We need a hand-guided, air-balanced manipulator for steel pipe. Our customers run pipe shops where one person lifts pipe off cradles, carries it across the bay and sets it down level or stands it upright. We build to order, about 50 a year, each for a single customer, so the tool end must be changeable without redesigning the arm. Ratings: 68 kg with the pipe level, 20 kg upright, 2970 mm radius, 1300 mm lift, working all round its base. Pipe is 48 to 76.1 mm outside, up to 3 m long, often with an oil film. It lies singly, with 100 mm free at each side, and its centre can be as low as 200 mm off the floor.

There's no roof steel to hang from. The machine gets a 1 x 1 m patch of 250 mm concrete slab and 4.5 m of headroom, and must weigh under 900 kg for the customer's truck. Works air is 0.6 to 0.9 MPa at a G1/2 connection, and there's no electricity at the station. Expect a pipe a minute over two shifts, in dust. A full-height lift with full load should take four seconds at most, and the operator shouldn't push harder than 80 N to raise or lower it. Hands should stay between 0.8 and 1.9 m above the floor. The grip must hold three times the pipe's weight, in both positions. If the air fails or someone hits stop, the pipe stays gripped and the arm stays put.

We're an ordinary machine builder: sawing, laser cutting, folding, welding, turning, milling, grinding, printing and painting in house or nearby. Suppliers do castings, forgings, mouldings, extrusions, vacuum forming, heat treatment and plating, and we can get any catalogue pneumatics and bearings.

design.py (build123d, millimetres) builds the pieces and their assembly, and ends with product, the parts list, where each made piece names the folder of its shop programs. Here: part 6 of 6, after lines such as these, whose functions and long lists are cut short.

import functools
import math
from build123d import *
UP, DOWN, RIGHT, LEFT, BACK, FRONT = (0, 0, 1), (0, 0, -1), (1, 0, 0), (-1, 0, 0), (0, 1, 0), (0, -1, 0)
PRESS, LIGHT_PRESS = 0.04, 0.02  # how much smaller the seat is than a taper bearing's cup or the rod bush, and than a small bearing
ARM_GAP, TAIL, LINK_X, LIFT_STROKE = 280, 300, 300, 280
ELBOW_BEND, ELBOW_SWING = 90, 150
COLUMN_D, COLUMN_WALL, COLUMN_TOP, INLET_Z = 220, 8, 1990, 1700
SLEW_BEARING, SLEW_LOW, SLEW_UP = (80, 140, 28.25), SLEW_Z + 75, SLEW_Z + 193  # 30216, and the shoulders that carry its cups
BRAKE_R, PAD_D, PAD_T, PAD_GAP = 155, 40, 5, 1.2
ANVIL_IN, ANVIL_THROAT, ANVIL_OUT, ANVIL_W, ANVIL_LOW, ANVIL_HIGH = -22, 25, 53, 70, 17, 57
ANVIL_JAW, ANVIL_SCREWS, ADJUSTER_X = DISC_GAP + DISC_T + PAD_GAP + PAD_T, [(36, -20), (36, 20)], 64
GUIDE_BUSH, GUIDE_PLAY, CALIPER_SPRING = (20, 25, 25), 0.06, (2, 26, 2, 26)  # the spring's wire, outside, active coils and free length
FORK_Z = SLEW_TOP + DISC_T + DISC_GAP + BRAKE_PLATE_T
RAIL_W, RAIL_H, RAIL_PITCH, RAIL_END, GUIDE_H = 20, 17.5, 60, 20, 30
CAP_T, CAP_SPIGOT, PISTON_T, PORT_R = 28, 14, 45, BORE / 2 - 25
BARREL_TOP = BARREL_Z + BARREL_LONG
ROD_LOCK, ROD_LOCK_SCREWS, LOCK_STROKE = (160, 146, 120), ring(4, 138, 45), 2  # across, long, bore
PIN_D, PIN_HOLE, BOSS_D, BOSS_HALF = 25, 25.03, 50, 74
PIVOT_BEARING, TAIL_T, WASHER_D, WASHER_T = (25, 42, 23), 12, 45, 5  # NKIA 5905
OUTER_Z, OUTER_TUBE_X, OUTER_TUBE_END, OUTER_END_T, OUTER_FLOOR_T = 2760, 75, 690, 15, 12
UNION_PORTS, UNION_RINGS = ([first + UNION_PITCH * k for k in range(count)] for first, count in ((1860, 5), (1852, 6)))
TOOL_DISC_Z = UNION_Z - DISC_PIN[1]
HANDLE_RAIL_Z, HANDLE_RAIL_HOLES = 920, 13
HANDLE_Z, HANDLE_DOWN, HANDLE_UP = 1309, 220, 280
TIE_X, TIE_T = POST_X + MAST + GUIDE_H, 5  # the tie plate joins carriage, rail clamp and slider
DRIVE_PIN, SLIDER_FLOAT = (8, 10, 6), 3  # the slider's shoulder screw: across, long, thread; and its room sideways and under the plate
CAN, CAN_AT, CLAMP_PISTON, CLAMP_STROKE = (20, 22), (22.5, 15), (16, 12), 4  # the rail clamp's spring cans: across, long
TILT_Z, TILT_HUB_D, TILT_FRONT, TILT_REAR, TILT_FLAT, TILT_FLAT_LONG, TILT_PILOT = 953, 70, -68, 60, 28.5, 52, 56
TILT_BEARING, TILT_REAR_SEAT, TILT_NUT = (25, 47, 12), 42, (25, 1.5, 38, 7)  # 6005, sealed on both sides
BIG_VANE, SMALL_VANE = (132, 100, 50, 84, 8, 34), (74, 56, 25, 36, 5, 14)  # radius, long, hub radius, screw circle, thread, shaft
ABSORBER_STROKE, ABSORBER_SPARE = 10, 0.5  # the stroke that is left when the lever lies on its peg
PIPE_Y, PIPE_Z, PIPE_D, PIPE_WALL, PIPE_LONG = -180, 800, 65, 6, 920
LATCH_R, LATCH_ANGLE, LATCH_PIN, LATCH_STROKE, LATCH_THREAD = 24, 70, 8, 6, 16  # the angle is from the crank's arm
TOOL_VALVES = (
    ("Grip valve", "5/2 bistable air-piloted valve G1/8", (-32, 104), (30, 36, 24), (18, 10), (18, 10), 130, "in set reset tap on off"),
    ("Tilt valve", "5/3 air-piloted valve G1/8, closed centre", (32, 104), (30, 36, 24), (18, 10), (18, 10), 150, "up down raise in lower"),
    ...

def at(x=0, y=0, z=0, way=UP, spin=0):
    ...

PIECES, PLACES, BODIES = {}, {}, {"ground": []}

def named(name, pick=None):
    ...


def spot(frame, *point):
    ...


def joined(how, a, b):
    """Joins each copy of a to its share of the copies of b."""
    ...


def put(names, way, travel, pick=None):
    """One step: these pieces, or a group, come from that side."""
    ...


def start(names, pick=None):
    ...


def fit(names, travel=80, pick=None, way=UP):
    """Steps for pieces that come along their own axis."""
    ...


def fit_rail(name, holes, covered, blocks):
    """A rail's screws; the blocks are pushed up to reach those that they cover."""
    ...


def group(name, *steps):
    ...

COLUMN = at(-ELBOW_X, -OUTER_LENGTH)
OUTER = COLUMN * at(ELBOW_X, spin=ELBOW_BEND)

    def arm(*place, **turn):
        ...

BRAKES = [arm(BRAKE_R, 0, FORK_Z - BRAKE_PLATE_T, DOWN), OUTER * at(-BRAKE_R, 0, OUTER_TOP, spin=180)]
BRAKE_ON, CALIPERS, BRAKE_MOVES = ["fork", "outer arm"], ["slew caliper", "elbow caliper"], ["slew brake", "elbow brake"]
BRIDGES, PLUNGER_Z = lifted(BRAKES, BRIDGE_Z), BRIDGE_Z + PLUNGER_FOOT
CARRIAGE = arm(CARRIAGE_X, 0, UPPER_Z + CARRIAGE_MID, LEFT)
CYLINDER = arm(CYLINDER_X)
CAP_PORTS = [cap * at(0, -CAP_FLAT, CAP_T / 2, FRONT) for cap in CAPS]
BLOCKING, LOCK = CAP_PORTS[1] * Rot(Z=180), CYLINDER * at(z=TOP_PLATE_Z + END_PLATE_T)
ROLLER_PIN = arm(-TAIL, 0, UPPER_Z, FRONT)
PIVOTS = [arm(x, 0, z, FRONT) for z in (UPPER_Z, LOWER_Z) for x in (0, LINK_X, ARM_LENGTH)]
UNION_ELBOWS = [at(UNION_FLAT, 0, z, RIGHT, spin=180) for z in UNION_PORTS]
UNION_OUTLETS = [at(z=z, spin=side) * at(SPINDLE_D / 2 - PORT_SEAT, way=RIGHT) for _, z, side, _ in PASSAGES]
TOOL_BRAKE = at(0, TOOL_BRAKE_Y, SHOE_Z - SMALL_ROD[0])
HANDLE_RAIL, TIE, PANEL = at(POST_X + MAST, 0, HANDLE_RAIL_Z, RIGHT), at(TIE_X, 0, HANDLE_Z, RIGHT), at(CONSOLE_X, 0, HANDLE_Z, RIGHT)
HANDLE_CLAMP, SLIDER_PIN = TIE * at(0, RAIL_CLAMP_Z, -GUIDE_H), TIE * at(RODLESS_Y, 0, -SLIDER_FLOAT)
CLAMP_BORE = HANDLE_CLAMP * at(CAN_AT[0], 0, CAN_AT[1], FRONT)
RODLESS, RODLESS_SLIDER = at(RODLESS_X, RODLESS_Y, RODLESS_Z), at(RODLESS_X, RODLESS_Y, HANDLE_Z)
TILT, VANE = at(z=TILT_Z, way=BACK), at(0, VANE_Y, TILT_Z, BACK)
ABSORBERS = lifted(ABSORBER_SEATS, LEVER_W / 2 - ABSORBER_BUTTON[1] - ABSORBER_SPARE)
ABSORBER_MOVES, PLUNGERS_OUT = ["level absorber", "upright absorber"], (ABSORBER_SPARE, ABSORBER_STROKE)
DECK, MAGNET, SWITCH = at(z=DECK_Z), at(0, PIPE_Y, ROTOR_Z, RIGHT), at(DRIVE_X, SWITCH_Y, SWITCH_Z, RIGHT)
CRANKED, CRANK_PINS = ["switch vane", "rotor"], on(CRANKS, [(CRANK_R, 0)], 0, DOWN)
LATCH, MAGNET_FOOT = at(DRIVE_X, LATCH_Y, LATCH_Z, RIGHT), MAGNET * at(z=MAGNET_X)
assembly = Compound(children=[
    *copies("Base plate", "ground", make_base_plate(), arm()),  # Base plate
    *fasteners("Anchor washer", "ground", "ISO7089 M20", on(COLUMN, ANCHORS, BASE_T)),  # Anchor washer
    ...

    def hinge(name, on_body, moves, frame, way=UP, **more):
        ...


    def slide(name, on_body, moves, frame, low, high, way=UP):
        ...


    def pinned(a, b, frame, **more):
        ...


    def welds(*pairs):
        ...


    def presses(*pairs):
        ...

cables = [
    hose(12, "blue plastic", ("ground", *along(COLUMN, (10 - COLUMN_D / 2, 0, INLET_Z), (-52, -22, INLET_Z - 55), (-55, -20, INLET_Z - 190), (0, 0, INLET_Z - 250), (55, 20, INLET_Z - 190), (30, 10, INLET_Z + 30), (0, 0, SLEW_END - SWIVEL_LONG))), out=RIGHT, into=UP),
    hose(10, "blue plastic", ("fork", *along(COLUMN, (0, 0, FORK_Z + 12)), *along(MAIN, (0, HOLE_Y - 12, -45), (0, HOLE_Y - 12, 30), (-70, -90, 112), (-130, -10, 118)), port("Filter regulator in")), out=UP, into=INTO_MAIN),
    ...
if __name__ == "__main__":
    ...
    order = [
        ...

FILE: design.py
        *put("@handle frame", RIGHT, 40), *put("@shelf", RIGHT, 40), *fit("Clamp plate", 30, [4, 5, 6]), *fit("Clamp bolt", 80), *fit("Clamp nut", 20),
        *put("Handle rail + Handle carriage", RIGHT, 40), *fit_rail("Handle rail screw", HANDLE_RAIL_HOLES, (6,), "Handle carriage"),
        *put("Rail clamp + Rail clamp piston", DOWN, 360), *fit("Rail stop", 20), *fit("Rail stop screw", 40),
        *group("rodless cylinder", start("Rodless cylinder + Rodless slider"), fit("Slide throttle", 20), fit("Rodless nut", 30, [3])), *put("@rodless cylinder", BACK, 60), *fit("Rodless nut", 30, [1, 2]),
        *fit("Tie plate", 30), *fit("Rail clamp screw", 20), *fit("Slider pin, thread lock", 30),
        *put("Chain guide", LEFT, 40), *fit("Chain guide screw", 20), *fit("Conduit clip", 30), *fit("Conduit clip screw", 20),
        *fit("Console block", 30), *put("Fixed chain end", UP, 60), *put("Moving chain end", FRONT, 60), *fit("Chain screw", 20),
        *group("console", start("Console"), fit("Panel valve + Stop valve + Thumb valve", 60), fit("Grip indicator + Selector + Stop button + Thumb button", 20),
               fit("Load balance regulator", 20), fit("Load gauge + Load gauge dial", 20), fit("Regulator screw", 20)),
        *put("@console", RIGHT, 70), *fit("Console screw", 80), *fit("Handlebar", 640), *put("Handlebar spacer", UP, 6), *fit("Handlebar screw", 30), *fit("Grip", 130),
        *group("tool box", start("Tool box"), fit("Elbow gland", 20), fit("Console gland", 20), fit("Head gland", 20), fit("Box vent", 10)),
        *put("@tool box", RIGHT, 40), *fit("Tool valve plate", 110), *fit("Tool box screw", 110), *fit(" + ".join(v[0] for v in TOOL_VALVES), 110), *fit("Tool valve screw", 110),
        *group("lid", start("Tool box lid"), fit("Grip gauge + Grip gauge dial", 50), fit("Gauge ring nut", 40)), *put("@lid", RIGHT, 30), *fit("Lid screw", 40),
        *group("magnet end", start("Magnet end cap"), put("Rotor bush", LEFT, 20, [2])),
        *group("magnet", start("Magnet body + Magnet rotor"), put("Rotor bush", LEFT, 90, [1]), put("@magnet end", RIGHT, 20), fit("Magnet end plate", 20), fit("End cap screw", 60),
               put("Pipe valve", LEFT, 20), fit("Pipe valve screw", 30)),
        *group("magnet head", start("Magnet deck"), put("Drive plate", LEFT, 20), fit("Switch bush", 20), put("Switch actuator + Switch vane", RIGHT, 40), fit("Switch actuator screw", 20), fit("Latch cylinder + Latch pin", 30),
               put("@magnet", RIGHT, 320), fit("Magnet screw", 40), put("Head block", UP, 30), fit("Head block screw", 40),
               put("Switch crank", LEFT, 20), fit("Crank washer", 20), fit("Crank screw, thread lock", 20), put("Switch link", LEFT, 20), fit("Crank pin, thread lock", 20),
               fit("Spacer", 30, [5, 6]), fit("Cover sleeve", 30), put("Link cover", LEFT, 50), fit("Link cover screw", 40), put("Centring fork", LEFT, 20, [1]), put("Centring fork", RIGHT, 20, [2]),
               fit("Long fork screw", 50), fit("Short fork screw", 30), fit("Deck clip", 30), fit("Deck clip screw", 30), fit("Deck clip nut", 10)),
        *put("@magnet head", FRONT, 80), *fit("End washer", 20, [19]), *fit("Head screw, thread lock", 30), *put("Pipe", DOWN, 100),
    ]

    product = {
        "name": "Pneumatic pipe handling manipulator",
        "yearly": 50,
        "pieces": PIECES,
        "bodies": BODIES,
        "joins": [
            *welds(("Column", "Base plate"), ("Gusset", "Base plate"), ("Gusset", "Column"), ("Column flange", "Column"),
                   ("Fork upright", "Fork plate"), ("Rear web", "Fork plate"), ("Front web", "Fork plate"), ("Fork upright", "Rear web"), ("Fork upright", "Front web"), ("Cylinder rib", "Fork plate"), ("Cylinder rib", "Rear web"),
                   ("Slide plate", "Carriage plate"), ("Limit lug", "Carriage plate"), ("Pivot boss", "Arm tube"), ("Tail plate", ["Arm tube-1"]),
                   ("Head cheek", "Head floor"), ("Head web", "Head floor"), ("Head cheek", "Head web"), ("Stop lug", "Head floor"),
                   ("Outer arm top", "Outer arm tube"), ("Outer arm floor", "Outer arm tube"), ("Outer arm end", "Outer arm tube"), ("Drop tube", "Outer arm end"), ("Tool flange", "Drop tube"), ("Stop finger", "Outer arm top"),
                   ("Hanger cheek", "Hanger plate"), ("Levelling plate", "Hanger plate"), ("Levelling plate", ["Hanger cheek-1"]), ("Levelling plate", ["Hanger cheek-2"]),
                   ("Mast", "Tilt hub"), ("Mast cap", "Mast"), ("Offset arm", "Post"), ("Offset arm", named("Clamp plate", [1, 2])),
                   ("Box stay", ["Offset arm-1"]), ("Box plate", "Box stay"), ("Cylinder bracket", "Post"), ("Valve shelf", ["Clamp plate-3"]), ("Drive plate", "Magnet deck"), ("Stop peg", "Stop plate")),  # MAG welds; 309L wire at the stainless tool flange
            *presses(("Slew bearing cup", "Slew housing"), ("Slew seal", "Slew housing"), ("Elbow bearing cup", "Elbow hub"), ("Elbow seal", "Elbow hub"), ("Pivot bearing outer ring", "Pivot boss"), ("Pivot seal", "Pivot boss"),
                     ("Guide bush", ["Fork plate-1", "Outer arm top-1"]), ("Core dowel", "Union spindle"),
                     ("Lower union bearing cup", "Union housing"), ("Upper union bearing cup", "Union housing"), ("Tilt bearing outer ring", "Tilt hub"), ("Rod bush", "Cylinder head"),
                     ("Switch bush", "Drive plate"), ("Grip", "Handlebar"), ("Rotor bush", ["Magnet body-1", "Magnet end cap-1"])),
            *presses(("Tube plug", "Arm tube"), ("Post plug", "Post")),  # a plug holds by soft ribs, and is drawn plain
            *joined("glue", "Anvil lining", "Brake anvil"), *joined("glue", "Plunger lining", "Brake plunger"), *joined("glue", "Tool brake lining", ["Brake shoe-1", "Brake jaw-1"]),  # heat-cured epoxy
            *presses(("Union core", "Union spindle")),  # shrunk in: about 100 MPa on the lands seals the passages, and each is leak-tested at 1.5 MPa
            *joined("glue", "Lift buffer", "Buffer plate"),  # polyurethane adhesive
            *joined("glue", "Grip gauge dial", "Grip gauge"), *joined("glue", "Load gauge dial", "Load gauge"), *joined("glue", "Supply gauge dial", "Supply gauge"),  # a dial comes fixed in its gauge, and its hand doesn't move
            *joined("magnet", "Pipe", "Magnet body"),
        ],
        "joints": [
            # Slew, elbow and swivel are led by hand, and parked against drift by their air brakes
            hinge("slew", "ground", "fork", arm(z=SLEW_UP), holds_by="hand"),
            slide("lift", "fork", "slide", CARRIAGE * at(z=-GUIDE_H / 2), -LIFT_STROKE / 2, LIFT_STROKE / 2, FRONT),
            hinge("upper pivot", "fork", "upper arm", PIVOTS[0]),
            hinge("lower pivot", "fork", "lower arm", PIVOTS[3]),
            hinge("link pivot", "upper arm", "links", PIVOTS[1]),
            hinge("head pivot", "upper arm", "head", PIVOTS[2]),
            hinge("elbow", "head", "outer arm", OUTER * at(z=OUTER_Z), range=[-ELBOW_SWING - ELBOW_BEND, ELBOW_SWING - ELBOW_BEND], holds_by="hand"),
            hinge("swivel", "outer arm", "tool", at(z=UNION_PORTS[1]), holds_by="hand"),
            slide("handle", "tool", "slider", RODLESS_SLIDER, -HANDLE_DOWN, HANDLE_UP) | {"after": {"handle clamp": CLAMP_STROKE}},
            slide("handle guide", "tool", "console", TIE * at(z=-GUIDE_H / 2), -HANDLE_DOWN, HANDLE_UP, BACK) | {"after": {"handle clamp": CLAMP_STROKE}},
            slide("handle clamp", "console", "handle clamp", CLAMP_BORE, 0, CLAMP_STROKE),
            hinge("tilt", "tool", "magnet head", TILT, range=[0, 90]),
            *[slide(name, "magnet head", name, frame, -out, ABSORBER_STROKE - out) for name, frame, out in zip(ABSORBER_MOVES, ABSORBERS, PLUNGERS_OUT)],
            hinge("magnet switch", "magnet head", "switch vane", SWITCH * at(z=SMALL_VANE[1] / 2), range=[-90, 0], after={"latch": LATCH_STROKE}),  # its stops are the actuator's own
            hinge("link pin", "switch vane", "switch link", CRANK_PINS[0] * at(z=2.5)),
            hinge("magnet rotor", "magnet head", "rotor", MAGNET),
            slide("latch", "magnet head", "latch", LATCH, 0, LATCH_STROKE),
            slide("lift brake", "fork", "lift brake", LOCK * at(z=45), 0, LOCK_STROKE, DOWN),
            # The moving lining meets the disc first; the rest of the stroke draws the caliper back, or lifts the tool's disc, until both grip
            *[slide(name, body, name, frame * at(ANVIL_SCREWS[0][0], 0, -GUIDE_BUSH[2] / 2), 0, PAD_GAP, DOWN) for name, body, frame in zip(CALIPERS, BRAKE_ON, BRAKES)],
            *[slide(name, body, name, frame, 0, 2 * PAD_GAP) | {"after": {body: PAD_GAP}} for name, body, frame in zip(BRAKE_MOVES, CALIPERS, BRIDGES)],
            slide("tool disc", "outer arm", "tool disc", at(z=TOOL_DISC_Z), 0, PAD_GAP) | {"holds_by": "load"},  # the brake's air lifts it, and it falls back onto its screws
            slide("tool brake", "tool", "tool brake", TOOL_BRAKE, 0, 2 * PAD_GAP) | {"after": {"tool disc": PAD_GAP}},
        ],
        "loops": [
            pinned("slide", "upper arm", ROLLER_PIN, type="slot", along=list(RIGHT)),
            pinned("lower arm", "head", PIVOTS[5]),
            pinned("lower arm", "links", PIVOTS[4]),
            pinned("console", "slider", SLIDER_PIN * at(z=SLIDER_FLOAT + TIE_T / 2), type="slot", along=list(BACK)),
            pinned("switch link", "rotor", CRANK_PINS[1] * at(z=2.5)),
        ],
        "stops": [
            {"joint": "lift", "at": LIFT_STROKE / 2, "between": ["Limit lug-1", "Lift buffer-1"]},
            {"joint": "lift", "at": -LIFT_STROKE / 2, "between": ["Limit lug-1", "Lift buffer-2"]},
            {"joint": "elbow", "at": -ELBOW_SWING - ELBOW_BEND, "between": ["Elbow buffer-1", "Stop lug-1"]},
            {"joint": "elbow", "at": ELBOW_SWING - ELBOW_BEND, "between": ["Elbow buffer-2", "Stop lug-1"]},
            {"joint": "handle", "at": -HANDLE_DOWN, "between": ["Rodless slider-1", "Rodless cylinder-1"]},
            {"joint": "handle", "at": HANDLE_UP, "between": ["Rodless slider-1", "Rodless cylinder-1"]},
            {"joint": "tilt", "at": 0, "between": ["Stop lever-1", "Stop peg-1"]},
            {"joint": "tilt", "at": 90, "between": ["Stop lever-1", "Stop peg-2"]},
            *[{"joint": name, "at": 0, "between": [f"Caliper adjuster-{k}", carrier]} for k, (name, carrier) in enumerate(zip(CALIPERS, ("Fork plate-1", "Outer arm top-1")), 1)],
            *[{"joint": name, "at": PAD_GAP, "between": [f"Anvil lining-{k}", disc]} for k, (name, disc) in enumerate(zip(CALIPERS, ("Slew disc-1", "Elbow disc-1")), 1)],
            {"joint": "tool disc", "at": 0, "between": ["Tool disc-1", "Tool disc screw-1"]},
            {"joint": "tool disc", "at": PAD_GAP, "between": ["Tool disc-1", "Tool brake lining-2"]},
        ],
        "followers": [{"joint": name, "between": [f"Absorber plunger-{k}", f"Stop peg-{k}"], "toward": 1} for k, name in enumerate(ABSORBER_MOVES, 1)],
        "springs": [{"copy": f"Caliper spring-{k + 1}", "from": [BRAKE_ON[k // 2], spot(seat, 0, 0, 0)], "to": [CALIPERS[k // 2], spot(seat, 0, 0, ANVIL_LOW)]} for k, seat in enumerate(PLACES["Caliper spring"])],
        "drives": [  # rated at 0.7 MPa, the balancing cylinder at 0.55; peak at 0.9 MPa, but the vane actuators are regulated to 0.7 and the cylinder to 0.62
            {"joint": "lift", "by": ["Cylinder barrel-1", "Piston-1"], "rated": 13400, "peak": 15100, "speed": 107, "brake": True},  # the rod lock holds 20 kN, 4.3 kN at the tool
            {"joint": "handle", "by": ["Rodless cylinder-1", "Rodless slider-1"], "rated": 200, "peak": 230, "speed": 250, "brake": True},  # its magnetic coupling sets the peak; the rail clamp holds 600 N
            {"joint": "handle clamp", "by": ["Rail clamp-1", "Rail clamp piston-1"], "rated": 140, "peak": 180, "speed": 40},  # the air that lifts its springs
            {"joint": "tilt", "by": ["Tilt actuator-1", "Tilt vane-1"], "rated": 220, "peak": 220, "speed": 45},
            {"joint": "magnet switch", "by": ["Switch actuator-1", "Switch vane-1"], "rated": 35, "peak": 35, "speed": 90},
            *[{"joint": name, "by": [f"Brake cylinder-{k}", f"Brake piston-{k}"], "rated": 3400, "peak": 4400, "speed": 20} for k, name in enumerate(BRAKE_MOVES, 1)],  # 370 N m: 125 N at full reach
            {"joint": "lift brake", "by": ["Rod lock-1", "Rod lock piston-1"], "rated": 6500, "peak": 8300, "speed": 20},  # the air that lifts its springs
            {"joint": "latch", "by": ["Latch cylinder-1", "Latch pin-1"], "rated": 85, "peak": 115, "speed": 40},
            {"joint": "tool brake", "by": ["Tool brake cylinder-1", "Tool brake piston-1"], "rated": 850, "peak": 1100, "speed": 20},
        ],
        "tools": [{"on": "Magnet body-1", "at": [0, PIPE_Y, PIPE_Z + PIPE_D / 2 + 2], "payload_kg": 68}],  # pipe level; upright it hangs by friction, so the upright limiter and the tilt interlock admit 20 kg
        "cables": cables,
        "order": order,
        "show": [
            {"move": {"handle clamp": CLAMP_STROKE}, "seconds": 0.1},
            {"move": {"lift": -110, "handle": 200}, "seconds": 1.2},
            {"move": {"latch": LATCH_STROKE, "handle clamp": 0}, "seconds": 0.15},
            {"move": {"magnet switch": -90}, "seconds": 0.4},
            {"move": {"magnet switch": 0}, "seconds": 0.4},
            {"move": {"latch": 0, "handle clamp": CLAMP_STROKE}, "seconds": 0.15},
            {"move": {"lift": 100, "handle": -200}, "seconds": 1.5},
            {"move": {"handle clamp": 0}, "seconds": 0.1},
            {"move": {"slew": 35, "elbow": -50, "swivel": 70, "tilt": 90}, "seconds": 2},
            {"move": {"handle clamp": CLAMP_STROKE}, "seconds": 0.1},
            {"move": {"slew": 0, "elbow": 0, "swivel": 0, "tilt": 0, "lift": 0, "handle": 0}, "seconds": 2},
            {"move": {"handle clamp": 0}, "seconds": 0.1},
        ],
        "stands": False,
        "mounted": ["Base plate-1", *named("Anchor stud")],  # bonded anchors, drawn without their 170 mm in the floor
        "carries": [{"on": ["Magnet body-1"], "newtons": 670}],
        "tolerances": {
            "Pivot boss": {"features": [{"at": [0, 0, s * (BOSS_HALF - 10)], "d": PIVOT_BEARING[1] - LIGHT_PRESS, "size": "JS6"} for s in (-1, 1)]},
            "Tilt hub": {"features": [{"at": [0, 0, z + TILT_BEARING[2] / 2], "d": TILT_BEARING[1] - LIGHT_PRESS, "size": "JS6"} for z in (TILT_FRONT, TILT_REAR_SEAT)]},
        },
        "spec": {
            "grams": 658000,
            "loads": [{"in": "Cylinder barrel-1", "bar": 9}],
            "flows": [
                {"of": "air", "bar": 9, "in": spot(COLUMN, 0, 0, COLUMN_TOP - 5), "out": spot(COLUMN, 0, 0, FORK_Z + 8), "bore": 7},
                {"of": "air", "bar": 9, "in": spot(CAP_PORTS[1], 0, 0, 8), "out": spot(CYLINDER, 0, PORT_R, BARREL_TOP - 60), "bore": 10},
                {"of": "air", "bar": 9, "in": spot(UNION_ELBOWS[0], 0, 0, 2), "out": spot(UNION_OUTLETS[0], 0, 0, 8), "bore": 2.5},
            ],
            "mates": [["Column-1", "G1/2"]],
        },
    }
